An education brand that sells building kits online wants a programmable robot that solves a Rubik's cube. The buyer builds it at home or in a classroom, then programs it from a computer. Builders are ten and up. Pupils should be able to see how the cube is read and turned, rebuild what they got wrong, and reuse the parts for other projects.

The robot takes an ordinary cube straight from the buyer's drawer, with no changed caps or stickers. It stands on a shared desk under a shelf and runs through a lesson without the mains. Parcels get dropped, and kits come back when something arrives broken or can't be put together, so the contents must travel well and the build must forgive mistakes.

The kit has to join the brand's existing building system, leads and charger. The choice of processes and suppliers is open.

| Need | Target or limit |
|---|---|
| Volume | 20,000 kits a year |
| Cost | 75 EUR at the factory, for sale at 249 EUR |
| Cube | 3 x 3, 57 mm, tiles 19 mm apart, 90 g; payload 0.1 kg |
| Stiffest cube | 0.2 N m to turn a layer |
| Solving time, with reading | at most 5 minutes |
| Room on the desk, all movements included | 400 x 400 mm, 330 mm high |
| Mass without the cube | at most 1.4 kg |
| Supply | rechargeable, 7.4 V; the brand's 10 V adapter |
| Running time | 60 minutes of solving per charge |
| Building system | holes 4.9 mm at 8 mm pitch; cross axles 4.7 mm |
| Leads | six-core, 6P6C modular plugs |
| Building | by hand, without tools |
| Parcel | 0.8 m drop, boxed |
| Standards | EN 71-1, EN 62115 |

# The design

**One layer at a time**

An unmodified cube gives me nothing to grip at its face centres, so six spindles, one per face, are out. They would also need six drives. Two claws that each turn and open need four. The five minutes allow something slower and cheaper: turn only the bottom layer, and tip the cube over to bring another face down. That takes a turning cradle, a tilting arm and a moving colour sensor, so three motors.

I allow 25 face turns at about 5 s each, including tipping, and nearly a minute to read six faces. That makes about 3 minutes.

I put the feet 208 mm apart both ways. The arm comes in along x and the sensor along y, so each can park clear of the other.

**The cradle**

The cube's floor is at z = 94.7 mm, so its lowest layer ends at 113.7 mm. The cradle's rails stop at about 111 mm and touch that layer only. The pocket is 64 mm square for a 57 mm cube, because a tipped cube has to drop in. The price is play: the cube can turn about 8° before its corners touch, so the software must overshoot each quarter turn and come back.

A 12-tooth pinion drives a 36-tooth wheel, module 1. The motor stalls at 0.4 N m, so 1.2 N m before losses; I count on 1 N m at stall and 0.5 N m running, against the 0.2 N m needed. At 0.5 N m the teeth carry 0.5 / 0.018 = 28 N. Over 6 mm of face, with a form factor of 0.25, that is 19 MPa, and 37 MPa at stall; acetal stands about 25 MPa in fatigue and 60 MPa at yield. Four pins carry the torque from wheel to cradle, so the spindle only guides. It runs dry in five beam layers, 40 mm from end to end. Its 0.2 mm play lets the cube's top move about 0.6 mm to each side. Ball bearings would cost money and gain nothing here.

**Holding, dragging and pushing with one motor**

The arm must hold the upper layers level, drag the top of the cube back over a rail, then push it home. On a plain pivot behind the cube, the head would move up and down just where it should pull backwards. I therefore make the arm the coupler of a four-bar linkage, with 40 mm cranks and 64 mm rockers. It parks at 45°, lies level within about 1° to hold, then draws its head back some 60 mm.

The head's cross bar catches the cube about 5 mm under its top as the cube meets the rail. Tipping 0.1 kg there takes 0.98 N x 28.5 / 40 = 0.7 N before friction; I estimate 2 N with it, still to be tested. The motor's 0.2 N m gives 5 N at the crank. The bar hangs on two rubber dampers, so it can ride up over the tipped cube's edge. A second bar, lower and further back, pushes the cube into the pocket and holds its middle layer.

Two cheeks 59 mm apart hold the top layer, and flare to 69 mm to catch a cube lying off centre. They overlap the cube by only about 30 mm along the arm, so 0.2 N m presses on them with about 7 N.

**Reading without a tall linkage**

The sensor must reach the centre tile, an edge at 19 mm and a corner at 27 mm; the cradle brings the other tiles round. It travels 61 mm at one height, about 10 mm above the cube. Swinging links that keep the height within 3 mm would be about 155 mm long. Hung from above, their pivots would stand near 365 mm, over the limit. Standing links would have to swing through tower posts with 24.6 mm between them. So two cross axles slide in the tower's wall, and a 32 mm crank with a 56 mm link pushes the carriage midway between them. The link never slopes more than 17°.

The tower's lower walls are 24.2 mm apart, which admits a 23.6 mm square motor with planetary gears, though not the 36 mm thick one used on the other two axes. Bevel gears, 3:1, take its output to the crank. The sensor's path passes 1.6 mm beside the spindle, and the cube can lie 3.5 mm off centre and its top lean 0.6 mm. On a 16.6 mm tile that leaves 8.3 - 5.7 = 2.6 mm to the edge; the spot that the lens reads must be measured against it.

A blade trims the tower. Its lowest hole is at 195 mm, and I end it 100 mm above that for the sake of the shelf.

**Materials, moulds and money**

At 20,000 kits, with hundreds of small pieces in each, injection moulding suits every plastic piece but one. Aluminium beams are the alternative. The frame has about 550 beam holes, and each hole's length of beam weighs 0.3 g in ABS and 0.8 g in aluminium. That would add some 0.26 kg to my 1.2 kg estimate and break the limit. ABS it is, with drafted holes whose core pins meet in a 2 mm straight land.

Pins, cross axles and gears are acetal, because they snap, slide or mesh. Tyres, pads and dampers are TPE; the sensor's lens and the screen's window are polycarbonate. The key mat is the exception: pressed silicone. For cost, I use the same large motor twice. It has five spur meshes, 46.6:1, on steel pins between two ABS shells. I buy the can motors, sockets, display, pack and screws.

**Power and leads**

The pack is two 18650 cells, 2.2 Ah. Over 60 minutes it can give 2.2 A on average. A stalled large motor draws 1.4 A and the electronics at most about 0.5 A. A 10 V adapter feeds a 0.5 A charger with a timer, the pack's thermistor and a blocking diode. Resettable fuses guard the pack and each motor against stall, and two screws close the battery cover.

Three leads go to the motors. The sensor's fourth lead hangs in a wide loop beside the tower, so that it can follow the slide.

**Building and mending it**

The factory closes the motors, sensor and controller with screws or welds. Everything else ships loose, which leaves no assembled frame to break in a dropped parcel. The builder pins the frame together from the bottom up and fits the feet, then the cradle motor, the cradle, the tilt unit and the tower. The trim goes on with the unit that it covers, and each lead with its motor or the sensor; the controller follows. Pins pull out again, so a mistake or a broken beam is mended by hand. The arm and the sensor find their zeros against stops. The cradle has none, and the user squares it by eye.

**Check against the brief**

- Volume: met; every made plastic piece comes from a mould, and 20,000 shots of about 40 s take a cavity 220 hours a year. The short pin, about 130 to a kit, needs 16 cavities for 1,800 hours.
- Cost: not costed; it must be before moulds are ordered. Three motors, one large motor used twice, plain bearings and moulded pieces serve it.
- Cube and payload: to be tested. The drive's 5 N covers the 2 N pull, but the arm's weight has yet to be added; tipping depends on friction and on the dampers' grip.
- Stiffest cube: to be tested. The cradle gives 0.5 N m, but the arm's sideways stiffness at the cheeks is unproven.
- Solving time: to be tested; about 3 minutes expected.
- Desk room: met. About 330 x 271 mm with the arm fully back, the slides parked and the sensor's loop of lead counted, and 295 mm high.
- Mass: to be tested; I estimate 1.2 kg.
- Supply: met, 7.4 V, charged from 10 V.
- Running time: to be tested.
- Building system and leads: met, 4.9 mm holes at 8 mm, 4.7 mm axles, 6P6C sockets.
- Tool-free building: met; the builder only pushes pieces together and stretches four tyres onto their rims. Ten-year-olds must still try their grip.
- Seeing and programming: cradle, arm and sensor work in the open, and a USB socket takes programs; the software isn't in the model yet.
- Parcel drop and both standards: to be tested.

Weak spots still open: the cradle's bearing block is built of pinned beams, and I estimate that its gear mesh opens 0.6 mm at 0.5 N m. That cuts the contact ratio to about 0.94, so the block must be stiffened to keep it above 1. The scan link passes the tower's upper wall with only 4.2 mm to spare. Nothing mechanical keeps the arm from coming down on an extended sensor; the software must park one before it moves the other. Since pupils write their own, the controller's firmware has to enforce this.

design.py (build123d, millimetres) builds the pieces and their assembly, and ends with product, the parts list, where each made piece names the folder of its shop programs. Its other words: bodies: what moves as one, the first standing still; joins: how the copies of a body hold; joints: a tree, each at 0 in the pose drawn; loops: pins that close a linkage; couples: gears, screws, belts and cables; cables: drawn only; order: each copy with the way it comes from, and how far; show: about six seconds of the product at work; yearly: how many are made in a year; spec: the ratings, loads, sizes and flows of such a product; drives: what moves each axis; tools: tool points with their payload. Part 1 of 3:

FILE: design.py
"""Programmable Rubik's cube solver robot, built from a kit of studless beams, three motors, a colour sensor and a controller."""

import math
from collections import defaultdict
from contextlib import contextmanager
from functools import cache

from build123d import *


# ---------------------------------------------------------------- the beam system
PITCH = 8
BEAM_WIDTH, BEAM_THICK = 7.4, 7.8
HOLE, RECESS, RECESS_DEPTH = 4.9, 6.2, 0.8  # the kit's pin hole, with a recess for the pin's collar or beads
LAND = 2  # straight middle of a hole; the rest flares for draft and lead-in
DRAFT = 0.6
PIN, PIN_BORE, PIN_COLLAR, PIN_SLOT = 4.96, 3.1, 6, 1.2
PIN_FINGER, PIN_BEAD = 6, 0.2  # the length of a pin's two fingers, and how far each gives as its bead passes a hole
AXLE, AXLE_RIB = 4.7, 1.8  # the kit's cross axle; it runs in a pin hole with 0.2 of play
AXLES = (2, 3, 4, 5, 6, 7, 8, 9, 10, 11, 15)  # their lengths, in holes
CROSS, CROSS_RIB = 4.62, 1.84  # a cross hole grips the axle's four tips
DAMPER_CROSS = (4.2, 1.5)  # the dampers' holes stretch over tips and flanks, since their grip takes the hook's pull
BUSH, BUSH_WAIST, JOINER = 7.3, 6.6, 7.8
BEND = math.degrees(math.atan2(4, -3))  # bent beams follow a 3-4-5 triangle
FRAME_LONG, FRAME_SHORT = 3 * PITCH, 2 * PITCH  # from the open frame's middle to its rows of holes
WALL = 1.5
END_PLAY = 0.2

# ---------------------------------------------------------------- feet and frame
FOOT_X, FOOT_Y = 26 * PITCH, 26 * PITCH
TYRE, TYRE_WIDTH, TYRE_WALL, TYRE_BORE = 56, 28, 2.5, 42.2
RIM, RIM_WIDTH = 43.2, 26
LAYER = [27 + k * PITCH for k in range(8)]  # heights of the middles of the frame's layers

# ---------------------------------------------------------------- axis A, the cradle
PINION_TEETH, WHEEL_TEETH, MODULE = 12, 36, 1
KIT_TEETH = (-3.2, 2.8)  # where the spur gears' teeth begin and end
GEAR_CENTRES = MODULE * (PINION_TEETH + WHEEL_TEETH) / 2
CRADLE_HUB = Vector(-24, 32, LAYER[4])
SPINDLE_WAY = Vector(-0.6, 0.8, 0)  # along a bent beam, from the motor's hub to the spindle
SPINDLE = Vector(CRADLE_HUB.X, CRADLE_HUB.Y, 0) + SPINDLE_WAY * GEAR_CENTRES
WHEEL_HOLES = [(x, y) for x in (-12, 12) for y in (-4, 4)]
RAIL = 36  # from the spindle to the middle of each rail: the pocket is 64 mm square
CUBE, TILE = 57, 16.6
CUBE_PIVOT = 46  # as the cube is turned over, a point so far beside and below its middle rises nearly straight
CUBE_OUT = 260  # lifted so far, it is clear of the robot
CUBE_FLOOR = LAYER[7] + PITCH + BEAM_WIDTH / 2

# ---------------------------------------------------------------- axis B, the tilt arm: a four-bar linkage
TILT_Y = 52  # middle plane of the arm
TILT_HUB, ROCKER_FOOT = Vector(-224, TILT_Y, 163), Vector(-160, TILT_Y, 115)
TILT_CRANK, ROCKER = 5 * PITCH, 8 * PITCH
TILT_PARK = -67  # the crank's angle from +x
ARM_TAIL, ARM_KNEE = (16, 0), (96, -8)  # pivots of cranks and rockers: along the arm, and above its upper rail
ARM_RAIL, ROCKER_SIDE, CRANK_SIDE = 36, 28, 16  # from the middle plane
ARM_PUSHER, ARM_CHEEK, ARM_HEAD = 120, 132, 176  # along the arm
ARM_HOOK = (208, 0)  # the bar that drags the cube over, 5 mm under its top; it hangs on the two dampers alone, and rides up on the tipped cube's edge
ARM_PUSHER_BAR = (ARM_PUSHER + PITCH, -32)  # pushes the tipped cube off the rail into the pocket, and holds its middle layer
ARM_STOP = 32  # the far crank meets it half a degree past the park, where the arm finds its zero
TILT_PUSH, TILT_HOLD, TILT_TIP, TILT_RANGE = 45, 58, 185, (0, 200)  # the cube is turned over by a stroke from the hold to the tip and back to the push
CHEEK_HOLES, CHEEK_DEPTH = (-28, -20, -4, 4, 20, 28), 11
CHEEK_GAP, CHEEK_MOUTH = 59, 69  # between the cheeks' faces, and between their flared edges, which are wider than the cradle's pocket

# ---------------------------------------------------------------- axis C, the scan tower: a crank and slider
TOWER_X, TOWER_Y = -24, 152
SCAN_HEIGHT = 203  # of the crank's axle
SCAN_CRANK, SCAN_LINK = 4 * PITCH, 7 * PITCH
SCAN_LINK_X = -4.5 * PITCH  # from the tower's middle: the link runs half a hole clear of the far wall, whose edge it passes on each stroke
SCAN_PARK_Y, CARRIER_Z = 127, 211  # middle of the sensor's carrier, and the height of its arm
SCAN_RANGE = (-1, 147)  # it finds its zero at -4, where the link meets a stop on the tower
BEVEL_FACE = 5

# ---------------------------------------------------------------- fairings: rows of (along, out from the pin holes, high)
FAIRING_SEAM = 1  # between a long and a short one
FAIRING_LONG = [(FAIRING_SEAM / 2, 12, 24), (22, 12, 21), (50, 11.4, 16), (80, 10, 10.5)]
FAIRING_SHORT = [(FAIRING_SEAM / 2, 12, 24), (20, 12, 22.5), (42, 11, 16.5), (62, 9, 9)]
FAIRING_BACK, FAIRING_PIN, FAIRING_PEG = 4, 12, 4
FAIRING_RIB = (0.7, 10)  # the share of the length that the rib runs, and the height of its edge
FRONT_FAIRING_X, ARM_FAIRING = -172, 60  # where long and short meet
BLADE_LENGTH = 100

# ---------------------------------------------------------------- six-way modular port (6P6C)
# Three jacks, each deep, wide and high: the large motor's has leads, the controller's lies on its board, and the medium motor's and the sensor's stand on theirs.
WIRED_SOCKET, SIDE_SOCKET, UPRIGHT_SOCKET = (15, 13.2, 12.4), (13, 12.2, 12.4), (16, 13.2, 12.4)
SOCKET_PEGS, SOCKET_PEG_HOLE = [(-6, -6), (-6, 6)], 2.3  # of the side-entry jack, from its mouth
PLUG = (16, 9.65, 6.6)
PLUG_DEPTH, PORT_WINDOW = 11, (10.8, 11.4)  # the window also passes the plug's release tab

# ---------------------------------------------------------------- large motor; x runs from the hub to the socket
HUB, HUB_CHEEK, HUB_JOURNAL, HUB_STUB = 23.8, 7, 21.4, 8
HUB_BACK = PITCH - BEAM_THICK / 2 + RECESS_DEPTH  # a pin's beads open behind this face of the hub
HUB_FLOOR = HUB_BACK - 1.2  # of the hub's bore in each shell
NECK_HALF, BULGE_HALF, TAIL_HALF = 11.8, 18.2, 7.8
NECK = [(-1, -11.6), (52, -11.9), (68, 4), (93, 4), (93, 44), (50, 44), (22, 15), (13, 15), (-1, 11.6)]
BULGE = [(57, 4.6), (89, 4.6), (92.6, 8.2), (92.6, 39.6), (89, 43.2), (68, 43.2), (53, 32), (53, 8.6)]
LARGE_SOCKET = (105.4, 26)  # the tilt motor's plug draws out past the frame's side rail
TAIL = [(x, LARGE_SOCKET[1] + y) for x, y in ((88, -14), (107, -14), (107, 14), (88, 14))]
COVER_DIMPLE = (60.5, 28)
LARGE_LUGS = [((64, 48), (80, 48)), ((72, 0), (88, 0))]
LARGE_SCREWS = [(46, -7.4), (34, 20.4)] + [(100, LARGE_SOCKET[1] + y) for y in (-10.1, 10.1)]
LARGE_DOWELS, DOWEL, DOWEL_LENGTH, DOWEL_SLOT = [(8.6, -9.2), (89.8, 41)], 2, 3, 2.5  # set the lid on the base, beside the hub and behind the can
SCREW_SEAT, SCREW_WELL, SCREW_CLEAR, SCREW_PILOT = 3.5, 4.7, 2.5, 1.7
OUTPUT_TEETH, IDLER_TEETH = 22, 26
THIRD_TEETH, SECOND_TEETH, FIRST_TEETH, MOTOR_TEETH = (29, 11), (44, 13), (57, 16), 15  # wheel, pinion
# Each mesh from the hub to the can motor: module, teeth of the slower and the faster gear, direction to the faster. 46.6 : 1 in all.
TRAIN = [(0.8, OUTPUT_TEETH, IDLER_TEETH, 5), (0.8, IDLER_TEETH, THIRD_TEETH[1], 10), (0.8, THIRD_TEETH[0], SECOND_TEETH[1], 25),
         (0.6, SECOND_TEETH[0], FIRST_TEETH[1], 55), (0.5, FIRST_TEETH[0], MOTOR_TEETH, -10)]
GEAR_SPANS = [(-2.9, 2.9), (-7.2, 2.9), (-7.2, 6.4), (-3, 9.8)]  # idler, third, second and first gear along their pins
GEAR_PIN, GEAR_PIN_LENGTH, GEAR_BORE, SHIFT = 2, 20, 2.2, 0.3
GEAR_HUB = 7.2  # wide enough for the gates to lie outside the thrust faces of the shells' bosses
SHAFT, SHAFT_FLAT = 2, 0.6  # of both can motors; the flat is measured from the axis
GEAR_PIN_FEET = [-10, -10, -10, -6.5]
LARGE_CAN, LARGE_CAN_LENGTH, LARGE_CAN_TOP = 24, 21, 5.5
LARGE_BOARD_Z = 14.7
CAN_TERMINALS, CAN_TAB, CAN_BOSS = (7, 3.5, 2.4), (0.3, 1.8, 2), (6, 1)  # the block on the large can's rear rim that its wires leave, the medium can's tabs, and the rear bearing of both
ENCODER_BOARD, ENCODER_POSTS, ENCODER_WIRES = 20, [(5.5, -5), (5.5, 5)], [(-1.5, 8), (1.5, 8)]
ENCODER_POST_HOLE, ENCODER_RIBBON, THIN_BOARD = 2.6, 8, 1
HALL_RADIUS = 2.3  # in both motors the Hall latch lies so far from the rotor's axis, where the magnet's radial field is strongest

# ---------------------------------------------------------------- medium motor; z runs down from the output face
MEDIUM_HALF, MEDIUM_TAIL_HALF = 11.8, 9.5
MEDIUM_SEAM, MEDIUM_STEP, MEDIUM_END = -30, -51.3, -66.3
MEDIUM_TOP = 181
MEDIUM_EARS = ([-10, -18, -26], [-34, -42])
MEDIUM_SCREWS, MEDIUM_SPIGOTS, SPIGOT = [(8.9, 8.9), (-8.9, -8.9)], [(8.9, -8.9), (-8.9, 8.9)], 3
SUN_TEETH, PLANET_TEETH, RING_TEETH, FINE = 9, 12, 33, 0.5  # two stages, 21.8 : 1
PLANET_ORBIT = FINE * (SUN_TEETH + PLANET_TEETH) / 2
STAGE_TOPS, STAGE_WIDTH = (-7.9, -12.6), 3
MEDIUM_CAN_TOP, MEDIUM_CAN_LENGTH, MEDIUM_BOARD_Z = -17.3, 25, MEDIUM_END + WALL + UPRIGHT_SOCKET[0]
MEDIUM_BOARD, MEDIUM_TABS, MEDIUM_WIRES = 20.2, [(-4.5, 5.5), (4.5, 5.5)], [(-6.5, 4), (6.5, 4)]
CAN_RIB_EDGE, CAN_RIB, CAN_RIB_GAP = 8.6, 1, 0.1  # two ribs in the rear shell carry the can's end cap, and on it the ring gear and both stages
BOARD_NOTCH_PLAY = 0.4  # round each rib
OUTPUT_SHAFT = 9

# ---------------------------------------------------------------- colour sensor; z runs up from its face
SENSOR_HALF, SENSOR_HEIGHT, SENSOR_SEAM = (11.6, 11), 44, 22
SENSOR_LUG = (7, 49)  # y and z of its row of holes
SENSOR_SOCKET_Y, LENS, BAFFLE_BORE = -3, 14, 7.6
SENSOR_SHOULDER, SENSOR_COLLAR = 3, 1.5  # the slopes beside its socket, and the rim round it
SENSOR_BOARD, SENSOR_BOARD_Z = (20, 18.6), SENSOR_HEIGHT - WALL - UPRIGHT_SOCKET[0] - THIN_BOARD

# ---------------------------------------------------------------- controller; z runs up from its underside
CONTROLLER_AT = Vector(-144, 144, LAYER[4] + 4.1)
CASE, CASE_SEAM, CASE_HEIGHT, CASE_WALL = (110, 72), 44, 51, 1.8
CASE_MOUNTS = [(x, y) for x in (-40, 40) for y in (-24, 24)]
CASE_SCREWS = [(x, y) for x in (-35, 35) for y in (-31, 31)]
COVER_SCREWS = [(0, -25), (0, 25)]
BATTERY, BAY, BATTERY_Z = (68, 37, 19), (69, 38, 31), 2  # the pack's lead and plug lie above it
MAIN_BOARD, MAIN_BOARD_Z, BOARD = (104, 67), 39.4, 1.6
PORT_PLACES = [(k - 1.5) * 15.5 for k in range(4)]
PORT_FACE = CASE[0] / 2 - CASE_WALL - 0.4
SCREEN, SCREEN_X = (46, 38), 11
DISPLAY_PINS = (SCREEN_X, 18)
KEYS_X = -32
KEYS = [(0, 0, 9, 8), (10, 0, 7, 12), (-10, 0, 7, 12), (0, 11, 12, 9), (0, -11, 12, 9), (12, 18, 6, 8)]  # x, y, long, wide
MAT_PINS = [(KEYS_X, 20), (KEYS_X - 10, -9.5)]
USB_X, CARD_X = -8, 6
SWITCH_X, CHARGE_X = -9, 5
SIDE_HOLES, SIDE_HOLE_Z = (-28, -20, 20, 28), CASE_SEAM - 4.5  # pin sockets in both long sides
CASE_WAIST, CASE_STEP, CASE_PANEL = 24, 0.3, (26, 16)  # the sides step in below the waist, and again in a panel under the USB socket
KEYPAD, KEYPAD_RISE, LID_GROOVE_X = (32, 54), 0.8, 39
SPEAKER, SPEAKER_AT, SPEAKER_PINS, BATTERY_PITCH = 20, (-8, 0), 18, 2.5

X, Y, Z = Vector(1, 0, 0), Vector(0, 1, 0), Vector(0, 0, 1)
LOW = (Align.CENTER, Align.CENTER, Align.MIN)


def polar(radius, degrees):
    return (radius * math.cos(math.radians(degrees)), radius * math.sin(math.radians(degrees)))


def lean(height):
    """How far a drafted wall moves over that height."""
    return height * math.tan(math.radians(DRAFT))


# ================================================================ features that the kit's pieces share
def turned(profile):
    """A solid of revolution about z, from (radius, z) corners."""
    with BuildPart() as solid:
        with BuildSketch(Plane.XZ):
            Polygon(*profile, align=None)
        revolve(axis=Axis.Z)
    return solid.part


def post(diameter, root, tip):
    """A drafted round post or core pin on the z axis, which has that diameter at its tip."""
    return turned([(0, root), (diameter / 2 + lean(abs(tip - root)), root), (diameter / 2, tip), (0, tip)])


def prism(plane, wide, high, radius, amount, taper):
    """A drafted rectangle, slot or circle that stands on a plane."""
    with BuildPart() as solid:
        for height in (0, amount):
            less = abs(height) * math.tan(math.radians(taper))
            with BuildSketch(plane.offset(height)):
                if not radius:
                    Rectangle(wide - 2 * less, high - 2 * less)
                elif wide == high == 2 * radius:
                    Circle(radius - less)
                else:
                    RectangleRounded(wide - 2 * less, high - 2 * less, radius - less)
        loft(ruled=True)
    return solid.part


@cache
def pin_hole(out=4):
    floor = BEAM_THICK / 2 - RECESS_DEPTH
    half = [(HOLE / 2, LAND / 2), (HOLE / 2 + 0.03, floor), (RECESS / 2 - 0.02, floor), (RECESS / 2 + lean(out - 4), out), (0, out)]
    return turned([(r, -z) for r, z in half[::-1]] + half)


def cross_section(across, rib, taper=0.0):
    with BuildSketch() as section:
        Rectangle(across + 1, rib)
        Polygon((rib / 2, 0), (rib / 2 - taper, 4), (taper - rib / 2, 4), (-rib / 2, 0), (taper - rib / 2, -4), (rib / 2 - taper, -4), align=None)
        Circle(across / 2, mode=Mode.INTERSECT)
    return section.sketch


@cache
def cross_hole(out=4, back=None, size=(CROSS, CROSS_RIB)):
    with BuildPart() as hole:
        extrude(Pos(0, 0, -LAND / 2) * cross_section(*size), amount=LAND)
        extrude(Pos(0, 0, LAND / 2) * cross_section(*size), amount=out - LAND / 2, taper=-0.8)
        if back != 0:
            extrude(Pos(0, 0, -LAND / 2) * cross_section(*size), amount=LAND / 2 - out, taper=-0.8)
    return hole.part


@cache
def core_outs():
    """The four small pockets between two holes of a beam."""
    with BuildPart() as pockets:
        with BuildSketch(Plane.XY.offset(BEAM_THICK / 2)):
            Polygon((0, 1.4), (0.75, 2.7), (-0.75, 2.7), align=None)
            mirror(about=Plane.XZ)
        extrude(amount=-1.4, taper=1)
        mirror(about=Plane.XY)
    return pockets.part


# Beams: the legs from the first hole as (holes, direction), and which holes are cross holes.
BEAMS = {f"beam {n}": ([(n, 0)], []) for n in (2, 3, 4, 5, 6, 7, 8, 9, 10, 11, 12, 13, 15)}
BEAMS |= {f"crank {n}": ([(n, 0)], [0]) for n in (2, 3, 6, 9)}
BEAMS |= {f"link {n}": ([(n, 0)], [0, n - 1]) for n in (2, 5, 6)}
BEAMS |= {"angle beam 2x4": ([(4, 0), (2, 90)], []), "angle beam 3x5": ([(5, 0), (3, 90)], []), "foot beam": ([(3, 0), (3, 90)], [2]),
          "carrier beam": ([(5, 0), (3, 90)], [2, 4]), "bent beam 2x7": ([(7, 0), (2, BEND)], []), "bent beam 3x7": ([(7, 0), (3, BEND)], []),
          "bent beam 4x6": ([(6, 0), (4, BEND)], [])}

CARRIER_EYE = (3 * PITCH, 0)  # between the guides the carrier's hole is turned sideways, for the link's axle


def beam_holes(shape):
    legs, crosses = BEAMS[shape]
    spots = [(0, 0)] + [polar(k * PITCH, angle) for holes, angle in legs for k in range(1, holes)]
    return [(spot, "cross" if k in crosses else "round") for k, spot in enumerate(spots) if (shape, spot) != ("carrier beam", CARRIER_EYE)]


@cache
def studless_beam(shape):
    legs = BEAMS[shape][0]
    with BuildPart() as beam:
        for holes, angle in legs:
            with BuildSketch():
                with Locations(polar((holes - 1) * PITCH / 2, angle)):
                    SlotCenterToCenter((holes - 1) * PITCH, BEAM_WIDTH, rotation=angle)
            extrude(amount=BEAM_THICK / 2, both=True, taper=DRAFT)
        for kind, cutter in (("round", pin_hole()), ("cross", cross_hole())):
            if spots := [spot for spot, hole in beam_holes(shape) if hole == kind]:
                with Locations(spots):
                    add(cutter, mode=Mode.SUBTRACT)
        between = [Rot(0, 0, angle) * Pos((k + 0.5) * PITCH, 0) for holes, angle in legs for k in range(len(legs) - 1, holes - 1)]
        with Locations(between):
            add(core_outs(), mode=Mode.SUBTRACT)
    return beam.part


def make_angle_beam_2x4():
    return studless_beam("angle beam 2x4")


def make_angle_beam_3x5():
    return studless_beam("angle beam 3x5")


def make_beam_2():
    return studless_beam("beam 2")


def make_beam_3():
    return studless_beam("beam 3")


def make_beam_4():
    return studless_beam("beam 4")


def make_beam_5():
    return studless_beam("beam 5")


def make_beam_6():
    return studless_beam("beam 6")


def make_beam_7():
    return studless_beam("beam 7")


def make_beam_8():
    return studless_beam("beam 8")


def make_beam_9():
    return studless_beam("beam 9")


def make_beam_10():
    return studless_beam("beam 10")


def make_beam_11():
    return studless_beam("beam 11")


def make_beam_12():
    return studless_beam("beam 12")


def make_beam_13():
    return studless_beam("beam 13")


def make_beam_15():
    return studless_beam("beam 15")


def make_bent_beam_2x7():
    return studless_beam("bent beam 2x7")


def make_bent_beam_3x7():
    return studless_beam("bent beam 3x7")


def make_bent_beam_4x6():
    return studless_beam("bent beam 4x6")


@cache
def make_carrier_beam():
    with BuildPart() as carrier:
        add(studless_beam("carrier beam"))
        with Locations(Plane(CARRIER_EYE, x_dir=X, z_dir=Y)):
            add(cross_hole(), mode=Mode.SUBTRACT)
    return carrier.part


def make_crank_2():
    return studless_beam("crank 2")


def make_crank_3():
    return studless_beam("crank 3")


def make_crank_6():
    return studless_beam("crank 6")


def make_crank_9():
    return studless_beam("crank 9")


def make_foot_beam():
    return studless_beam("foot beam")


def make_link_2():
    return studless_beam("link 2")


def make_link_5():
    return studless_beam("link 5")


def make_link_6():
    return studless_beam("link 6")


FRAME_FACE_HOLES = [(x, y) for x in (-24, -8, 8, 24) for y in (-FRAME_SHORT, FRAME_SHORT)] + [(-FRAME_LONG, 0), (FRAME_LONG, 0)]
FRAME_EDGE_HOLES = [Plane((x, s * FRAME_SHORT, 0), x_dir=X, z_dir=Y * s) for x in (-16, 0, 16) for s in (-1, 1)]
FRAME_EDGE_HOLES += [Plane((s * FRAME_LONG, y, 0), x_dir=Y, z_dir=X * s) for y in (-8, 8) for s in (-1, 1)]


@cache
def side_hole(out=4):
    """A pin hole that one side core forms from +z; the pin's beads open behind z = -3.1."""
    floor = BEAM_THICK / 2 - RECESS_DEPTH
    return turned([(0, -floor), (HOLE / 2 - 0.01, -floor), (HOLE / 2 + 0.05, floor), (RECESS / 2 - 0.02, floor), (RECESS / 2 + lean(out - 4), out), (0, out)])


@cache
def make_open_frame():
    with BuildPart() as frame:
        with BuildSketch():
            RectangleRounded(2 * FRAME_LONG + BEAM_WIDTH, 2 * FRAME_SHORT + BEAM_WIDTH, BEAM_WIDTH / 2)
        extrude(amount=BEAM_THICK / 2, both=True, taper=DRAFT)
        with BuildSketch():
            Rectangle(2 * FRAME_LONG - BEAM_WIDTH, 2 * FRAME_SHORT - BEAM_WIDTH)
            with Locations([hole.origin for hole in FRAME_EDGE_HOLES if abs(hole.z_dir.Y) > 0.5]) as spots:
                grooves = [Pos(spot.position.X, math.copysign(FRAME_SHORT - 4.1, spot.position.Y)) for spot in spots.locations]
            with Locations(grooves):
                Rectangle(5.8, 2)
            with Locations([(s * (FRAME_LONG - 4.1), y) for y in (-8, 8) for s in (-1, 1)]):
                Rectangle(2, 5.8)
        extrude(amount=4, both=True, taper=-DRAFT, mode=Mode.SUBTRACT)
        with Locations(FRAME_FACE_HOLES):
            add(pin_hole(), mode=Mode.SUBTRACT)
        with Locations(FRAME_EDGE_HOLES):
            add(side_hole(), mode=Mode.SUBTRACT)
    return frame.part


def cross_block(holes):
    """A cross hole along z, and pin holes along y beside it."""
    length = holes * PITCH
    with BuildPart() as block:
        with BuildSketch():
            Circle(BEAM_THICK / 2 - 0.1)
            with Locations((0, 0)):
                Rectangle(length + 4, BEAM_THICK - 0.2, align=(Align.MIN, Align.CENTER))
        extrude(amount=BEAM_THICK / 2, both=True, taper=DRAFT)
        with BuildSketch(Plane.XZ):
            with Locations((length, 0)):
                Circle(BEAM_THICK / 2 - 0.1)
                Rectangle(length + 4, BEAM_THICK - 0.2, align=(Align.MAX, Align.CENTER))
        extrude(amount=4, both=True, mode=Mode.INTERSECT)
        add(cross_hole(), mode=Mode.SUBTRACT)
        with Locations([Plane(((k + 1) * PITCH, 0, 0), x_dir=X, z_dir=Y) for k in range(holes)]):
            add(pin_hole(), mode=Mode.SUBTRACT)
    return block.part


@cache
def make_cross_block_2():
    return cross_block(1)


@cache
def make_cross_block_3():
    return cross_block(2)


ALONG_X = Plane.YZ.location  # lays a piece that is turned about z along x


@cache
def make_axle_connector():
    """An eye for a pin, and a socket for an axle's end."""
    with BuildPart() as connector:
        with BuildSketch():
            Circle(BEAM_WIDTH / 2)
        extrude(amount=BEAM_THICK / 2, both=True, taper=DRAFT)
        add(ALONG_X * turned([(0, 1), (BUSH / 2 - 0.1, 1), (BUSH / 2 - 0.1, 11.5), (BUSH / 2 - 0.5, 11.9), (0, 11.9)]))
        add(pin_hole(), mode=Mode.SUBTRACT)
        add(ALONG_X * Pos(0, 0, 4.9) * cross_hole(7.1, 0), mode=Mode.SUBTRACT)
    return connector.part


def pin_profile(start, end, collar):
    """The outside of a pin from one tip to the other."""
    tip = [(PIN / 2 - 0.3, 0), (PIN / 2, RECESS_DEPTH)]
    ring = [(PIN / 2, collar - 0.8), (PIN_COLLAR / 2, collar - 0.8), (PIN_COLLAR / 2, collar + 0.8), (PIN / 2, collar + 0.8)]
    return [(r, start + z) for r, z in tip] + ring + [(r, end - z) for r, z in tip[::-1]]


def pin_beads(tip, way):
    """A bead on each finger. It is as round as the hole and set off from the slot, so it passes when the fingers close; ramps of 32 degrees lead it in and out."""
    crest = RECESS_DEPTH / 2
    ring = turned([(PIN_BORE / 2 + 0.3, 0), (HOLE / 2 - 0.25, 0), (HOLE / 2, way * crest), (HOLE / 2 - 0.25, way * 2 * crest), (PIN_BORE / 2 + 0.3, way * 2 * crest)])
    return [Pos(tip, side * PIN_BEAD) * ALONG_X * ring for side in (-1, 1)]


def pin_slot(tip):
    with BuildPart() as slot:
        with BuildSketch():
            with Locations((tip, 0)):
                SlotOverall(2 * PIN_FINGER, PIN_SLOT)
        extrude(amount=3.2, both=True, taper=-1)
    return slot.part


def friction_pin(modules):
    start, end = 0.1 - PITCH / 2, (modules - 0.5) * PITCH - 0.1
    middle, flare = (start + end) / 2, lean((end - start) / 2)
    bore = [(PIN_BORE / 2, end), (PIN_BORE / 2 - flare, middle), (PIN_BORE / 2, start)]
    with BuildPart() as pin:
        add(ALONG_X * turned(pin_profile(start, end, PITCH / 2) + bore))
        for tip, way in ((start, 1), (end, -1)):
            add(pin_beads(tip, way))
            add(pin_slot(tip), mode=Mode.SUBTRACT)
    return pin.part


@cache
def make_pin():
    return friction_pin(2)


@cache
def make_long_pin():
    return friction_pin(3)


def axle_blank(start, end):
    """Its ends are chamfered and its ribs pointed, so that it finds a cross hole."""
    ribs, lead_in = cross_section(6, AXLE_RIB, 0.05), 0.7
    with BuildPart() as axle:
        extrude(Pos(0, 0, start + lead_in) * ribs, amount=end - start - 2 * lead_in, dir=Z)
        for at, way in ((start + lead_in, -1), (end - lead_in, 1)):
            extrude(Pos(0, 0, at) * ribs, amount=way * lead_in, taper=25)
        add(turned([(0, start), (AXLE / 2 - 0.5, start), (AXLE / 2, start + 0.5), (AXLE / 2, end - 0.5), (AXLE / 2 - 0.5, end), (0, end)]), mode=Mode.INTERSECT)
    return ALONG_X * axle.part


@cache
def make_axle_pin():
    start = 0.1 - PITCH / 2
    with BuildPart() as pin:
        add(ALONG_X * turned(pin_profile(start, 0, 4)[:4] + [(PIN_COLLAR / 2, 4.1), (0, 4.1), (0, 2.6), (PIN_BORE / 2 - lean(6.5), 2.6), (PIN_BORE / 2, start)]))
        add(axle_blank(3, 1.5 * PITCH - 0.1))
        add(pin_beads(start, 1))
        add(pin_slot(start), mode=Mode.SUBTRACT)
    return pin.part


def spool(half):
    """The outside of a bush: two flanges and a waist."""
    side = [(BUSH_WAIST / 2, half - 1.5), (BUSH / 2, half - 1.1), (BUSH / 2, half), (0, half)]
    return [(r, -z) for r, z in side[::-1]] + side


@cache
def make_stop_pin():
    """A pin through two beams, with a bush for its head."""
    start, head = 0.1 - PITCH / 2, 2 * PITCH
    with BuildPart() as pin:
        add(ALONG_X * turned(pin_profile(start, 0, 0)[:2] + [(PIN / 2, head - 3), (0, head - 3), (0, 10.5), (PIN_BORE / 2 - lean(14.4), 10.5), (PIN_BORE / 2, start)]))
        add(ALONG_X * Pos(0, 0, head) * turned(spool(BEAM_THICK / 2)))
        add(ALONG_X * Pos(0, 0, head - 1.8) * cross_hole(6, 0), mode=Mode.SUBTRACT)
        add(pin_beads(start, 1))
        add(pin_slot(start), mode=Mode.SUBTRACT)
    return pin.part


@cache
def cross_axle(modules):
    with BuildPart() as axle:
        add(axle_blank(0.1, modules * PITCH - 0.1))
    return axle.part


def make_axle_2():
    return cross_axle(2)


def make_axle_3():
    return cross_axle(3)


def make_axle_4():
    return cross_axle(4)


def make_axle_5():
    return cross_axle(5)


def make_axle_6():
    return cross_axle(6)


def make_axle_7():
    return cross_axle(7)


def make_axle_8():
    return cross_axle(8)


def make_axle_9():
    return cross_axle(9)


def make_axle_10():
    return cross_axle(10)


def make_axle_11():
    return cross_axle(11)


def make_axle_15():
    return cross_axle(15)


def sleeve(profile, half):
    with BuildPart() as bush:
        add(ALONG_X * turned(profile))
        add(ALONG_X * cross_hole(half + 0.1), mode=Mode.SUBTRACT)
    return bush.part


@cache
def make_bush():
    return sleeve(spool(BEAM_THICK / 2), BEAM_THICK / 2)


@cache
def make_half_bush():
    return sleeve(spool(1.9), 1.9)


@cache
def make_axle_joiner():
    half = PITCH - 0.1
    return sleeve([(0, -half), (JOINER / 2 - 0.4, -half), (JOINER / 2, 0.4 - half), (JOINER / 2, half - 0.4), (JOINER / 2 - 0.4, half), (0, half)], half)


def rubber_block(holes, cross=(CROSS, CROSS_RIB)):
    with BuildPart() as pad:
        half = BEAM_THICK / 2 - 0.1
        if holes > 1:
            with BuildSketch():
                Rectangle(PITCH, 6, align=(Align.MIN, Align.CENTER))
            extrude(amount=half - 0.4, both=True, taper=2)
        with Locations([(k * PITCH, 0) for k in range(holes)]):
            add(turned([(0, -half), (half, -half), (half + 0.1, 0), (half, half), (0, half)]))
            add(cross_hole(size=cross), mode=Mode.SUBTRACT)
    return pad.part


@cache
def make_rubber_pad():
    return rubber_block(1)


@cache
def make_rubber_damper():
    return rubber_block(2, DAMPER_CROSS)


# ================================================================ gears
PRESSURE = math.radians(20)


def teeth(module, count, shift=0.0, addendum=1.0, dedendum=1.2, backlash=0.09):
    """An involute outline with a tooth on +x; backlash is taken off each tooth, in modules."""
    pitch = module * count / 2
    base, tip, root = pitch * math.cos(PRESSURE), pitch + module * (addendum + shift), pitch - module * (dedendum - shift)
    involute = lambda angle: math.tan(angle) - angle
    at_pitch = (math.pi / 2 + 2 * shift * math.tan(PRESSURE) - backlash) / count
    half = lambda r: math.degrees(at_pitch + involute(PRESSURE) - involute(math.acos(min(base / r, 1))))
    start = max(base, root)
    radii = [start, start + 0.4 * (tip - start), tip]
    edges = []
    for k in range(count):
        middle, next_one = k * 360 / count, (k + 1) * 360 / count
        rising, falling = ([polar(r, middle + side * half(r)) for r in radii] for side in (-1, 1))
        gap = [polar(root, middle + half(start)), polar(root, next_one - half(start))]
        edges += [Edge.make_three_point_arc(*rising), Edge.make_line(rising[2], falling[2]), Edge.make_three_point_arc(*falling[::-1])]
        corners = [falling[0], *gap, polar(start, next_one - half(start))] if start - root > 0.05 else [falling[0], polar(start, next_one - half(start))]
        edges += [Edge.make_line(a, b) for a, b in zip(corners, corners[1:])]
    return Face(Wire(edges))


def ring_pocket(inner, outer, mouth, floor):
    """A drafted ring-shaped pocket that cores a wheel out."""
    step = lean(abs(mouth - floor)) * 2
    return turned([(inner, mouth), (outer, mouth), (outer - step, floor), (inner + step, floor)])


@cache
def make_pinion_12():
    with BuildPart() as pinion:
        extrude(Pos(0, 0, KIT_TEETH[0]) * teeth(MODULE, PINION_TEETH, SHIFT), amount=KIT_TEETH[1] - KIT_TEETH[0])
        add(post(7.6, 0, 3.8))
        add(post(7.6, 0, -3.8))
        add(cross_hole(), mode=Mode.SUBTRACT)
    return pinion.part


@cache
def make_wheel_36():
    with BuildPart() as wheel:
        extrude(Pos(0, 0, KIT_TEETH[0]) * teeth(MODULE, WHEEL_TEETH, -SHIFT), amount=KIT_TEETH[1] - KIT_TEETH[0])
        for side in (-1, 1):
            add(ring_pocket(3.7, 14.8, side * 3.3, side * 0.9), mode=Mode.SUBTRACT)
        with BuildSketch():
            Circle(3.9)
            with Locations([(x, 0) for x in {x for x, _ in WHEEL_HOLES}]):
                SlotCenterToCenter(PITCH, BEAM_WIDTH, rotation=90)
        extrude(amount=BEAM_THICK / 2, both=True, taper=DRAFT)
        add(cross_hole(), mode=Mode.SUBTRACT)
        with Locations(WHEEL_HOLES):
            add(pin_hole(), mode=Mode.SUBTRACT)
    return wheel.part


CONE_DISTANCE = MODULE * math.hypot(PINION_TEETH, WHEEL_TEETH) / 2


def bevel_tooth(count, shift, past=1.0):
    """One straight tooth with spherical involute flanks, on +x, of a bevel gear whose apex is the origin and which lies below it."""
    cone = math.asin(MODULE * count / 2 / CONE_DISTANCE)
    base = math.asin(math.sin(cone) * math.cos(PRESSURE))
    roll = lambda g: math.acos(min(math.cos(g) / math.cos(base), 1)) / math.sin(base) - math.acos(min(math.tan(base) / math.tan(g), 1))
    half = lambda g: (math.pi / 2 + 2 * shift * math.tan(PRESSURE) - 0.14) / count + roll(cone) - roll(max(g, base))
    heights = [cone + h * MODULE / CONE_DISTANCE for h in (shift - 1.5, shift - 0.3, shift + 0.9)]
    ray = Vector(math.sin(cone), 0, -math.cos(cone))
    wires = []
    for distance in (CONE_DISTANCE + past, CONE_DISTANCE - BEVEL_FACE):
        rays = [[Vector(math.sin(g) * math.cos(half(g)), side * math.sin(g) * math.sin(half(g)), -math.cos(g)) for g in heights] for side in (-1, 1)]
        left, right = ([r * (distance / r.dot(ray)) for r in flank] for flank in rays)
        wires.append(Wire([Edge.make_three_point_arc(*left), Edge.make_line(left[2], right[2]), Edge.make_three_point_arc(*right[::-1]), Edge.make_line(right[0], left[0])]))
    return Solid.make_loft(wires, ruled=True)


BEVEL_PINION_BACK, BEVEL_WHEEL_RIM = -MODULE * WHEEL_TEETH / 2, MODULE * WHEEL_TEETH / 2


@cache
def make_bevel_pinion():
    """Its origin is the apex of the cones."""
    back, front = BEVEL_PINION_BACK, BEVEL_PINION_BACK + BEVEL_FACE - 0.6
    with BuildPart() as pinion:
        add(turned([(0, back - 2), (5.05 * (back - 2) / back, back - 2), (5.05 * front / back, front), (0, front)]))
        with PolarLocations(0, PINION_TEETH):
            add(bevel_tooth(PINION_TEETH, SHIFT))
        with Locations((0, 0, back)):
            Box(20, 20, front - back, align=LOW, mode=Mode.INTERSECT)
        add(post(7.2, back, back - 3.8))
        add(Pos(0, 0, back) * cross_hole(BEVEL_FACE), mode=Mode.SUBTRACT)
    return pinion.part


BEVEL_WHEEL_BACK = -8.8


@cache
def make_bevel_wheel():
    """Its origin is the apex of the cones."""
    slope = math.tan(math.atan(PINION_TEETH / WHEEL_TEETH) + 1.5 * MODULE / CONE_DISTANCE)
    inner, back = BEVEL_WHEEL_RIM - BEVEL_FACE - 1, BEVEL_WHEEL_BACK
    with BuildPart() as wheel:
        add(turned([(0, back), (20, back), (20, -20 * slope), (inner, -inner * slope), (inner - 0.4, back + 2), (0, back + 2)]))
        with PolarLocations(0, WHEEL_TEETH):
            add(bevel_tooth(WHEEL_TEETH, -SHIFT))
        add(post(2 * BEVEL_WHEEL_RIM - 0.2, back, 0), mode=Mode.INTERSECT)
        add(post(7.4, back, -4.1))
        add(post(7.4, back, -11.9))
        add(Pos(0, 0, -PITCH) * cross_hole(), mode=Mode.SUBTRACT)
    return wheel.part


# ================================================================ feet
RIM_BED = RIM / 2 + 1  # stands between the tyre's beads
RIM_HUB = 8.9  # from the web to the hub's ends
RIM_HOLES = [(*polar(PITCH, 30 + k * 60), RIM_HUB - BEAM_THICK / 2) for k in range(6)]  # pin holes round the hub, on its outer side


@cache
def make_rim():
    half, bead = RIM_WIDTH / 2, TYRE_WIDTH / 2 - 1 - TYRE_WALL - 0.1
    lip = [(20.4, half), (20.37, half - 1.2), (19.4, half - 1.2)]
    side = [(RIM_BED - 2 * lean(bead), bead), (RIM / 2, bead), (RIM / 2 - 2 * lean(half - bead), half), *lip, (19.2, 1)]
    with BuildPart() as rim:
        add(turned([(RIM_BED, 0), *side, (0, 1), (0, -1), *[(r, -z) for r, z in side[::-1]]]))
        with BuildSketch():
            with PolarLocations(11.8, 6):
                Rectangle(16.4, 1.6)
        extrude(amount=6, both=True, taper=DRAFT)
        add([post(11, 0, RIM_HUB), post(8, 0, -RIM_HUB)])
        with Locations([(x, y) for x, y, _ in RIM_HOLES]):
            add(post(8.4, 0, RIM_HUB))
            add(post(RECESS, -1.1, RIM_HOLES[0][2] - PITCH / 2), mode=Mode.SUBTRACT)
        with Locations(RIM_HOLES):
            add(pin_hole(), mode=Mode.SUBTRACT)
        with BuildSketch():
            with PolarLocations(15.8, 6, 30):
                Circle(2.4)
        extrude(amount=1.1, both=True, taper=-2, mode=Mode.SUBTRACT)
        add(cross_hole(9), mode=Mode.SUBTRACT)
    return rim.part


def tyre_room():
    """The hollow of the tyre, which the mould's core forms."""
    inner, half = TYRE / 2 - TYRE_WALL, TYRE_WIDTH / 2 - 1 - TYRE_WALL
    with BuildPart() as room:
        with BuildSketch(Plane.XZ) as section:
            Rectangle(inner, 2 * half, align=(Align.MIN, Align.CENTER))
            fillet(section.vertices().group_by(Axis.X)[-1], 1.5)
        revolve(axis=Axis.Z)
    return room.part


@cache
def make_tyre():
    half, bore = TYRE_WIDTH / 2, TYRE_BORE / 2
    with BuildPart() as tyre:
        with BuildSketch(Plane.XZ) as section:
            Polygon((bore, 1 - half), (bore + 2, -half), (TYRE / 2, -half), (TYRE / 2, half), (bore + 2, half), (bore, half - 1), align=None)
            fillet(section.vertices().group_by(Axis.X)[-1], 3.5)
            with Locations([(TYRE / 2 + 0.3, z) for z in (-7, 0, 7)]):
                Circle(0.7, mode=Mode.SUBTRACT)
        revolve(axis=Axis.Z)
        add(tyre_room(), mode=Mode.SUBTRACT)
        for side in (-1, 1):
            with BuildSketch(Plane.XY.offset(side * (half - 2.6))):
                with PolarLocations(TYRE / 2 + 0.3, 48):
                    Rectangle(4, 1.2)
            extrude(amount=side * 3, taper=-2, mode=Mode.SUBTRACT)
    return tyre.part


# ================================================================ panels
def fairing_body(rows, hand, inset=0.0, past=0.0):
    """All that lies under a fairing's skin, or under a skin that much further in; past carries it beyond the open edges."""
    wires = []
    for k, (x, out, high) in enumerate(rows):
        x += past * ((k == len(rows) - 1) - (k == 0))
        wide, top = out + FAIRING_BACK - inset, high - inset
        turns = [math.radians(t) for t in (0, 14, 30, 46, 62, 77, 90)]
        points = [Vector(hand * x, FAIRING_BACK - (wide - 0.07 * top * math.sin(t)) * abs(math.cos(t)) ** 0.85, top * math.sin(t) ** 0.9) for t in turns]
        skin = Edge.make_spline(points, [Vector(0, 0.07, 1), Vector(0, 1, 0.05)])
        beyond = [points[-1] + Y * past, Vector(hand * x, FAIRING_BACK + past + 0.07 * top * bool(past), -past), points[0] - Z * past]
        corners = [points[-1], *beyond, points[0]] if past else [points[-1], beyond[1], points[0]]
        wires.append(Wire([skin, *(Edge.make_line(a, b) for a, b in zip(corners, corners[1:]))]))
    return Solid.make_loft(wires)


def fairing_fittings(hand):
    """The bosses inside a fairing: one takes a pin, the other ends in a peg for the beam's next hole."""
    seat = PITCH / 2 + 0.1
    return [Pos(hand * FAIRING_PIN, 0) * post(7.4, 26, seat), Pos(hand * FAIRING_PEG, 0) * post(4.1, 26, seat), Pos(hand * FAIRING_PEG, 0) * post(4.1, seat, 0.4)]


def fairing_rib(rows, hand):
    """Ties the two bosses together, and carries the skin's free end."""
    end = FAIRING_RIB[0] * rows[-1][0]
    return prism(Plane((hand * (FAIRING_PEG + end) / 2, 0, FAIRING_RIB[1])), end - FAIRING_PEG, 1, 0, 15, -DRAFT)


def fairing_slot(hand):
    return prism(Plane((hand * -1.8, -12, 3)), 14, 16, 0, 30, -3)


def fairing_tip(rows, hand):
    """What the slant takes off the narrow end."""
    end = rows[-1][0]
    with BuildPart() as slant:
        with BuildSketch(Plane.XZ):
            Polygon(*[(hand * (end + x), z) for x, z in ((0, 3), (4, 3), (4, 15), (-8, 15))], align=None)
        extrude(amount=20, both=True)
    return slant.part


def fairing_cuts(hand, slotted):
    """The pin's hole and its well, and the slot beside the seam."""
    hole = [(0, 3), (RECESS / 2 - 0.4, 3), (RECESS / 2 - 0.4, 4.9), (HOLE / 2, 4.9)]
    well = [(HOLE / 2 + 0.06, 11.1), (2.85, 11.1), (2.85 + lean(19), 30), (0, 30)]
    cuts = [Pos(hand * FAIRING_PIN, 0) * turned([(0, 3), (RECESS / 2, 3), (RECESS / 2 - 0.03, 4.9), hole[3], *well])]
    if slotted:
        cuts.append(fairing_slot(hand))
    return cuts


def fairing(rows, hand, slotted=False):
    with BuildPart() as panel:
        add(fairing_body(rows, hand))
        add(fairing_body(rows, hand, WALL, 1), mode=Mode.SUBTRACT)
        add([boss & fairing_body(rows, hand, WALL / 2, 0.5) for boss in (*fairing_fittings(hand), fairing_rib(rows, hand))])
        add([*fairing_cuts(hand, slotted), fairing_tip(rows, hand)], mode=Mode.SUBTRACT)
    return panel.part


@cache
def make_long_fairing_right():
    return fairing(FAIRING_LONG, 1)


@cache
def make_long_fairing_left():
    return fairing(FAIRING_LONG, -1)


@cache
def make_slotted_fairing():
    return fairing(FAIRING_LONG, 1, slotted=True)


@cache
def make_short_fairing_right():
    return fairing(FAIRING_SHORT, 1)


@cache
def make_short_fairing_left():
    return fairing(FAIRING_SHORT, -1)


CHEEK_FACE, CHEEK_EDGE, CHEEK_BACK, CHEEK_SKIN = ARM_RAIL - CHEEK_GAP / 2, ARM_RAIL - CHEEK_MOUTH / 2, BEAM_WIDTH / 2, 1.8
CHEEK_FLARE = [(-4.6, CHEEK_BACK), (-CHEEK_DEPTH, CHEEK_EDGE - CHEEK_SKIN)]  # the back of the flared edge
CHEEK_PINS = [Plane((x, 0, 0), x_dir=X, z_dir=Y) for x in CHEEK_HOLES]


def cheek_panel(hand):
    """Hangs under a rail of the arm and holds the cube's upper layers, at which z points; its flared lower edge centres the cube, and its rear end is cut back for the rocker."""
    end, rear, top, under = CHEEK_HOLES[-1] + 4, CHEEK_HOLES[1], BEAM_THICK / 2, RECESS_DEPTH - BEAM_THICK / 2
    foot = (PITCH + BEAM_THICK) / 2
    with BuildPart() as cheek:
        with BuildSketch(Plane.XZ):
            with Locations([(x + PITCH / 2, 0) for x in CHEEK_HOLES[::2]]):
                SlotCenterToCenter(PITCH, BEAM_THICK)
                Polygon((-foot, 0), (foot, 0), (foot + 0.1, CHEEK_BACK), (-foot - 0.1, CHEEK_BACK), align=None)
        extrude(amount=top, both=True)
        add(prism(Plane((0, (top + under) / 2, CHEEK_BACK)), 3 * end, top - under, 0, -PITCH, DRAFT), mode=Mode.INTERSECT)
        with BuildPart():
            with BuildSketch(Plane.YZ):
                Polygon((top, CHEEK_BACK), *CHEEK_FLARE, (-CHEEK_DEPTH, CHEEK_EDGE), (-3, CHEEK_FACE), (top, CHEEK_FACE), align=None)
            extrude(amount=end, both=True)
            with BuildSketch():
                Polygon((end, top), (rear, top), (rear, 0), (rear + 12, -CHEEK_DEPTH), (12, -CHEEK_DEPTH), (end, -4), align=None)
            extrude(amount=PITCH, both=True, mode=Mode.INTERSECT)
        with Locations(CHEEK_PINS):
            add(side_hole(), mode=Mode.SUBTRACT)
        if hand > 0:
            mirror(about=Plane.YZ, mode=Mode.REPLACE)
    return cheek.part


@cache
def make_right_cheek_panel():
    return cheek_panel(1)


@cache
def make_left_cheek_panel():
    return cheek_panel(-1)


BLADE_HOLES = [(0, k * PITCH) for k in range(7)] + [(2 * PITCH, k * PITCH) for k in range(3)]


@cache
def make_blade():
    with BuildPart() as blade:
        with BuildSketch() as web:
            Polygon((0, 0), (16, 0), (18.5, 18), (16, 38), (9, 66), (5, BLADE_LENGTH - 3), (2, BLADE_LENGTH), (0, BLADE_LENGTH), align=None)
        extrude(amount=0.9, both=True, taper=2)
        with BuildSketch():
            with Locations((0, 3 * PITCH)):
                SlotCenterToCenter(6 * PITCH, BEAM_WIDTH, rotation=90)
            with Locations((2 * PITCH, PITCH)):
                SlotCenterToCenter(2 * PITCH, BEAM_WIDTH, rotation=90)
            Polygon((-3.2, 49), (0.4, 49), (0.4, BLADE_LENGTH), (-1.2, BLADE_LENGTH), (-2.6, BLADE_LENGTH - 3), align=None)
        extrude(amount=BEAM_THICK / 2, both=True, taper=DRAFT)
        with Locations(BLADE_HOLES):
            add(pin_hole(), mode=Mode.SUBTRACT)
        with Locations([Pos(0, (k + 0.5) * PITCH) * Rot(0, 0, 90) for k in range(6)]):
            add(core_outs(), mode=Mode.SUBTRACT)
    return blade.part


# ================================================================ large motor
def train_centres():
    """The axes of the idler, the third, second and first gear, and the can motor."""
    centres, at = [], Vector()
    for module, slow, fast, direction in TRAIN:
        at += Vector(polar(module * (slow + fast) / 2, direction))
        centres.append(at)
    return centres


def outline(corners, inset=0.0):
    with BuildSketch() as shape:
        Polygon(*corners, align=None)
        if inset:
            offset(amount=-inset, kind=Kind.INTERSECTION)
        fillet(shape.vertices(), 1)
    return shape.sketch


@cache
def large_motor_room():
    """The inside of the half shell above z = 0."""
    with BuildPart() as room:
        extrude(outline(NECK, WALL), amount=NECK_HALF - WALL, taper=DRAFT)
        add(post(HUB - 0.2 - 2 * WALL, 0, HUB_CHEEK - WALL))
        add(post(HUB + 2 * WALL + 0.6, NECK_HALF, HUB_CHEEK - WALL), mode=Mode.SUBTRACT)
        loft([Pos(0, 0, NECK_HALF - WALL) * outline(BULGE, WALL), Pos(0, 0, BULGE_HALF - WALL) * outline(BULGE, WALL + 1.6)], ruled=True)
        extrude(outline(TAIL, WALL), amount=TAIL_HALF - WALL, taper=DRAFT)
        with Locations(LARGE_DOWELS):
            add(post(4.4, BULGE_HALF, 0), mode=Mode.SUBTRACT)
    return room.part


def large_port_window():
    return prism(Plane((TAIL[1][0] - 1.5, LARGE_SOCKET[1], 0)), 4, PORT_WINDOW[0], 0, PORT_WINDOW[1] / 2, 4)


def lug_bore():
    """A pin hole through a half shell's lug."""
    floor = NECK_HALF - RECESS_DEPTH + 0.1
    return turned([(0, 0), (2.9, 0), (2.84, 4.9), (HOLE / 2, 4.9), (HOLE / 2 + 0.07, floor), (RECESS / 2 - 0.02, floor), (RECESS / 2, NECK_HALF), (0, NECK_HALF)])


LUG_HOLES = [(x, a[1]) for a, b in LARGE_LUGS for x in range(a[0], b[0] + 1, PITCH)]

def large_motor_shell(side):
    """side 1 takes the screws' threads and the encoder board; side -1 takes their heads, the gear pins and the can motor."""
    *gears, can = train_centres()
    roof = BULGE_HALF - WALL
    with BuildPart() as shell:
        with BuildSketch():
            add(outline(NECK))
        extrude(amount=NECK_HALF, taper=DRAFT)
        add(post(HUB, 0, HUB_CHEEK))
        for a, b in LARGE_LUGS:
            with BuildSketch():
                with Locations(((a[0] + b[0]) / 2, a[1] - math.copysign(0.5, a[1] - 1))):
                    RectangleRounded(b[0] - a[0] + BEAM_THICK, BEAM_THICK + 1, 3.2)
            extrude(amount=NECK_HALF, taper=DRAFT)
        add(post(HUB + 0.6, NECK_HALF + 1, HUB_CHEEK), mode=Mode.SUBTRACT)
        with BuildSketch(Plane.XY.offset(HUB_CHEEK)):  # blunts the neck's two horns beside the hub
            Polygon((-5, -14), (7.2, -14), (4.6, 14), (-5, 14), align=None)
        extrude(amount=NECK_HALF - HUB_CHEEK, taper=-DRAFT, mode=Mode.SUBTRACT)
        loft([Pos(0, 0, NECK_HALF) * outline(BULGE), Pos(0, 0, BULGE_HALF) * outline(BULGE, 1.9)], ruled=True)
        extrude(outline(TAIL), amount=TAIL_HALF, taper=DRAFT)
        add(large_motor_room(), mode=Mode.SUBTRACT)
        with BuildSketch(Plane.XY.offset(BULGE_HALF)):  # cooling-fin pattern on the side cover
            with Locations((78, 27)):
                with GridLocations(0, 3.4, 1, 5):
                    Rectangle(18, 1.3)
        extrude(amount=-0.4, taper=10, mode=Mode.SUBTRACT)
        with BuildSketch(Plane.XY.offset(BULGE_HALF)):  # the seam round the cover's face
            add(outline(BULGE, 3.6))
            add(outline(BULGE, 4.4), mode=Mode.SUBTRACT)
        extrude(amount=-0.4, mode=Mode.SUBTRACT)
        with Locations(COVER_DIMPLE):
            add(post(3, BULGE_HALF + 0.1, BULGE_HALF - 0.4), mode=Mode.SUBTRACT)
        with Locations(LUG_HOLES):
            add(lug_bore(), mode=Mode.SUBTRACT)
        add(post(HUB_JOURNAL + 0.22, HUB_CHEEK + 0.1, HUB_FLOOR), mode=Mode.SUBTRACT)  # plain bearing of the hub, and room for the tips of pins in it
        if side > 0:
            with Locations(LARGE_DOWELS):
                add(turned([(0, 0), (DOWEL / 2, 0), (DOWEL / 2 - 0.03, 0.5 - DOWEL_LENGTH), (DOWEL / 2 - 0.4, -DOWEL_LENGTH), (0, -DOWEL_LENGTH)]))
        else:  # a round hole for the near dowel, and a slot for the far one, which takes up the shells' different shrinkage
            near, far = (Vector(at) for at in LARGE_DOWELS)
            add(Pos(near) * post(DOWEL, 0, DOWEL_LENGTH + 0.5), mode=Mode.SUBTRACT)
            add(prism(Plane(far + Z * (DOWEL_LENGTH + 0.5), x_dir=far - near), DOWEL_SLOT, DOWEL, DOWEL / 2 - 0.2, -DOWEL_LENGTH - 0.5, -DRAFT), mode=Mode.SUBTRACT)
        for at, span, foot in zip(gears, GEAR_SPANS, GEAR_PIN_FEET):  # seats of the gear pins, which are pressed into the base
            tip, root = side * span[side > 0] + END_PLAY, roof if at.X > BULGE[-1][0] else NECK_HALF - WALL
            bore, depth = (GEAR_PIN + 0.2, foot + GEAR_PIN_LENGTH + END_PLAY) if side > 0 else (GEAR_PIN - 0.02, -foot)
            with Locations(at):
                add(post(4.2, root + 0.5, tip))
                add(turned([(0, tip), (bore / 2 + 0.2, tip), (bore / 2, tip + 0.3), (bore / 2, depth), (0, depth)]), mode=Mode.SUBTRACT)
        for x, y in LARGE_SCREWS:
            top = TAIL_HALF if x > NECK[3][0] else NECK_HALF
            with Locations((x, y)):
                add(post(6.8, top - 0.5, 0))
                if side > 0:
                    add(post(SCREW_PILOT, 0, top - 1.2), mode=Mode.SUBTRACT)
                else:
                    add([post(SCREW_WELL, top, SCREW_SEAT), post(SCREW_CLEAR, 0, SCREW_SEAT)], mode=Mode.SUBTRACT)
        for y in (-5.5, 5.5):  # two ribs on the end wall take the push on the socket
            back = (LARGE_SOCKET[0] - WIRED_SOCKET[0] - 0.1, LARGE_SOCKET[1] + y)
            add(prism(Plane((back[0] - 0.65, back[1], 3)), 1.3, 3, 0, roof - 2.5, -DRAFT))
            add(prism(Plane((back[0] + 0.5, back[1], TAIL_HALF - WALL)), 2, 3, 0, roof - TAIL_HALF + 1.2, -DRAFT))
        add(large_port_window(), mode=Mode.SUBTRACT)
        with Locations(can):
            if side > 0:  # the encoder board is pressed on two posts, whose tips hold the can down
                with Locations(ENCODER_POSTS):
                    add(turned([(0, LARGE_CAN_TOP + 0.05), (0.7, LARGE_CAN_TOP + 0.05), (1, LARGE_CAN_TOP + 0.5), (1.1, LARGE_BOARD_Z - 0.8), (ENCODER_POST_HOLE / 2 + 0.04, LARGE_BOARD_Z - 0.2),
                                (ENCODER_POST_HOLE / 2 + 0.04, roof), (0, roof)]))
                    add(post(4.2, roof + 0.5, LARGE_BOARD_Z + THIN_BOARD))
            else:  # the can is pressed into this ring, and its terminal block lies in the notch
                seat, bore = LARGE_CAN_LENGTH - LARGE_CAN_TOP, LARGE_CAN / 2 - 0.04
                add(turned([(bore - 1.5, roof + 0.5), (bore - 1.4, seat), (bore, seat), (bore, seat - 2.4), (bore + 0.3, seat - 2.8), (bore + 1.2, seat - 2.8), (bore + 1.3, roof + 0.5)]))
                add(prism(Plane((0, bore, seat)), CAN_TERMINALS[0] + 0.2, 4, 0, -3, -2), mode=Mode.SUBTRACT)
        if side < 0:
            mirror(about=Plane.XY, mode=Mode.REPLACE)
    return shell.part


@cache
def make_large_motor_lid():
    return large_motor_shell(1)


@cache
def make_large_motor_base():
    return large_motor_shell(-1)


def double_d(diameter, flats):
    with BuildSketch() as shape:
        Circle(diameter / 2)
        Rectangle(diameter + 1, flats, mode=Mode.INTERSECT)
    return shape.sketch


HUB_FLATS = 6.8


def hub_cores():
    """Four pin holes, and the pockets between them."""
    return [Pos(polar(PITCH, turn)) * Pos(0, 0, PITCH) * side_hole() for turn in range(0, 360, 90)] + [Pos(polar(PITCH, turn)) * post(4, NECK_HALF, HUB_BACK + WALL) for turn in range(45, 360, 90)]


@cache
def make_output_hub():
    """Two of these are pressed into the output gear, one from each side; each runs on its drum in a half shell."""
    under, neck = HUB_CHEEK + END_PLAY, PITCH - RECESS / 2
    with BuildPart() as hub:
        add(turned([(0, 3), (neck, 3), (neck, HUB_BACK), (HUB_JOURNAL / 2 - 0.3, HUB_BACK), (HUB_JOURNAL / 2 - 0.02, HUB_BACK + 0.3), (HUB_JOURNAL / 2, under), (HUB / 2, under),
                    (HUB / 2 - 0.06, NECK_HALF - 0.3), (HUB / 2 - 0.3, NECK_HALF), (0, NECK_HALF)]))
        extrude(Pos(0, 0, 0.1) * double_d(HUB_STUB, HUB_FLATS), amount=2.9)
        add(Pos(0, 0, under) * cross_hole(under), mode=Mode.SUBTRACT)
        add(hub_cores(), mode=Mode.SUBTRACT)
        with BuildSketch(Plane.XY.offset(under)):  # the pin holes would leave only a skin of the drum
            with PolarLocations(HUB_JOURNAL / 2, 4):
                Rectangle(4, 4)
        extrude(amount=HUB_BACK - under, mode=Mode.SUBTRACT)
    return hub.part


@cache
def make_output_gear():
    low, high = GEAR_SPANS[0]
    with BuildPart() as gear:
        extrude(Pos(0, 0, low) * teeth(TRAIN[0][0], OUTPUT_TEETH, SHIFT), amount=high - low)
        for side in (-1, 1):
            add(ring_pocket(5.4, 7, side * 3, side * 1), mode=Mode.SUBTRACT)
        extrude(double_d(HUB_STUB - 0.08, HUB_FLATS + 0.04), amount=3, both=True, mode=Mode.SUBTRACT)
    return gear.part


def gear_bore(low, high):
    """Narrowest in the middle, where the mould's two core pins meet."""
    middle = (low + high) / 2
    return turned([(0, low), (GEAR_BORE / 2 + lean(middle - low), low), (GEAR_BORE / 2, middle - 1), (GEAR_BORE / 2, middle + 1), (GEAR_BORE / 2 + lean(high - middle), high), (0, high)])


@cache
def make_idler_gear():
    low, high = GEAR_SPANS[0]
    with BuildPart() as gear:
        extrude(Pos(0, 0, low) * teeth(TRAIN[0][0], IDLER_TEETH, -SHIFT), amount=high - low)
        for side in (-1, 1):
            add(ring_pocket(GEAR_HUB / 2, 7.6, side * 3, side * 1), mode=Mode.SUBTRACT)
        add(gear_bore(low, high), mode=Mode.SUBTRACT)
    return gear.part


@cache
def make_third_gear():
    low, high = GEAR_SPANS[1]
    step = GEAR_SPANS[0][0] - 0.4
    with BuildPart() as gear:
        extrude(Pos(0, 0, low) * teeth(TRAIN[2][0], THIRD_TEETH[0], -SHIFT), amount=step - low)
        extrude(Pos(0, 0, step) * teeth(TRAIN[1][0], THIRD_TEETH[1], SHIFT, 0.9), amount=high - step)
        add(ring_pocket(GEAR_HUB / 2, 8.8, low, step - 1.8), mode=Mode.SUBTRACT)
        add(gear_bore(low, high), mode=Mode.SUBTRACT)
    return gear.part


@cache
def make_second_gear():
    low, high = GEAR_SPANS[2]
    step = GEAR_SPANS[0][0]
    with BuildPart() as gear:
        extrude(Pos(0, 0, high - 3) * teeth(TRAIN[3][0], SECOND_TEETH[0], -SHIFT), amount=3)
        add(post(12.6, high - 3, step))
        extrude(Pos(0, 0, low) * teeth(TRAIN[2][0], SECOND_TEETH[1], SHIFT, 0.9), amount=step - low)
        add(ring_pocket(2.5, 4.8, high, step + 1.5), mode=Mode.SUBTRACT)
        add(gear_bore(low, high), mode=Mode.SUBTRACT)
    return gear.part


FIRST_WHEEL = 2.9  # face width of the first gear's wheel and of the motor's pinion


@cache
def make_first_gear():
    low, high = GEAR_SPANS[3]
    with BuildPart() as gear:
        extrude(Pos(0, 0, high - FIRST_WHEEL) * teeth(TRAIN[4][0], FIRST_TEETH[0], -SHIFT), amount=FIRST_WHEEL)
        extrude(Pos(0, 0, 3) * teeth(TRAIN[3][0], FIRST_TEETH[1], SHIFT), amount=high - FIRST_WHEEL - 3)
        add(post(4.8, 3, low))
        add(ring_pocket(GEAR_HUB / 2, 11.8, high, high - 1.3), mode=Mode.SUBTRACT)
        add(gear_bore(low, high), mode=Mode.SUBTRACT)
    return gear.part
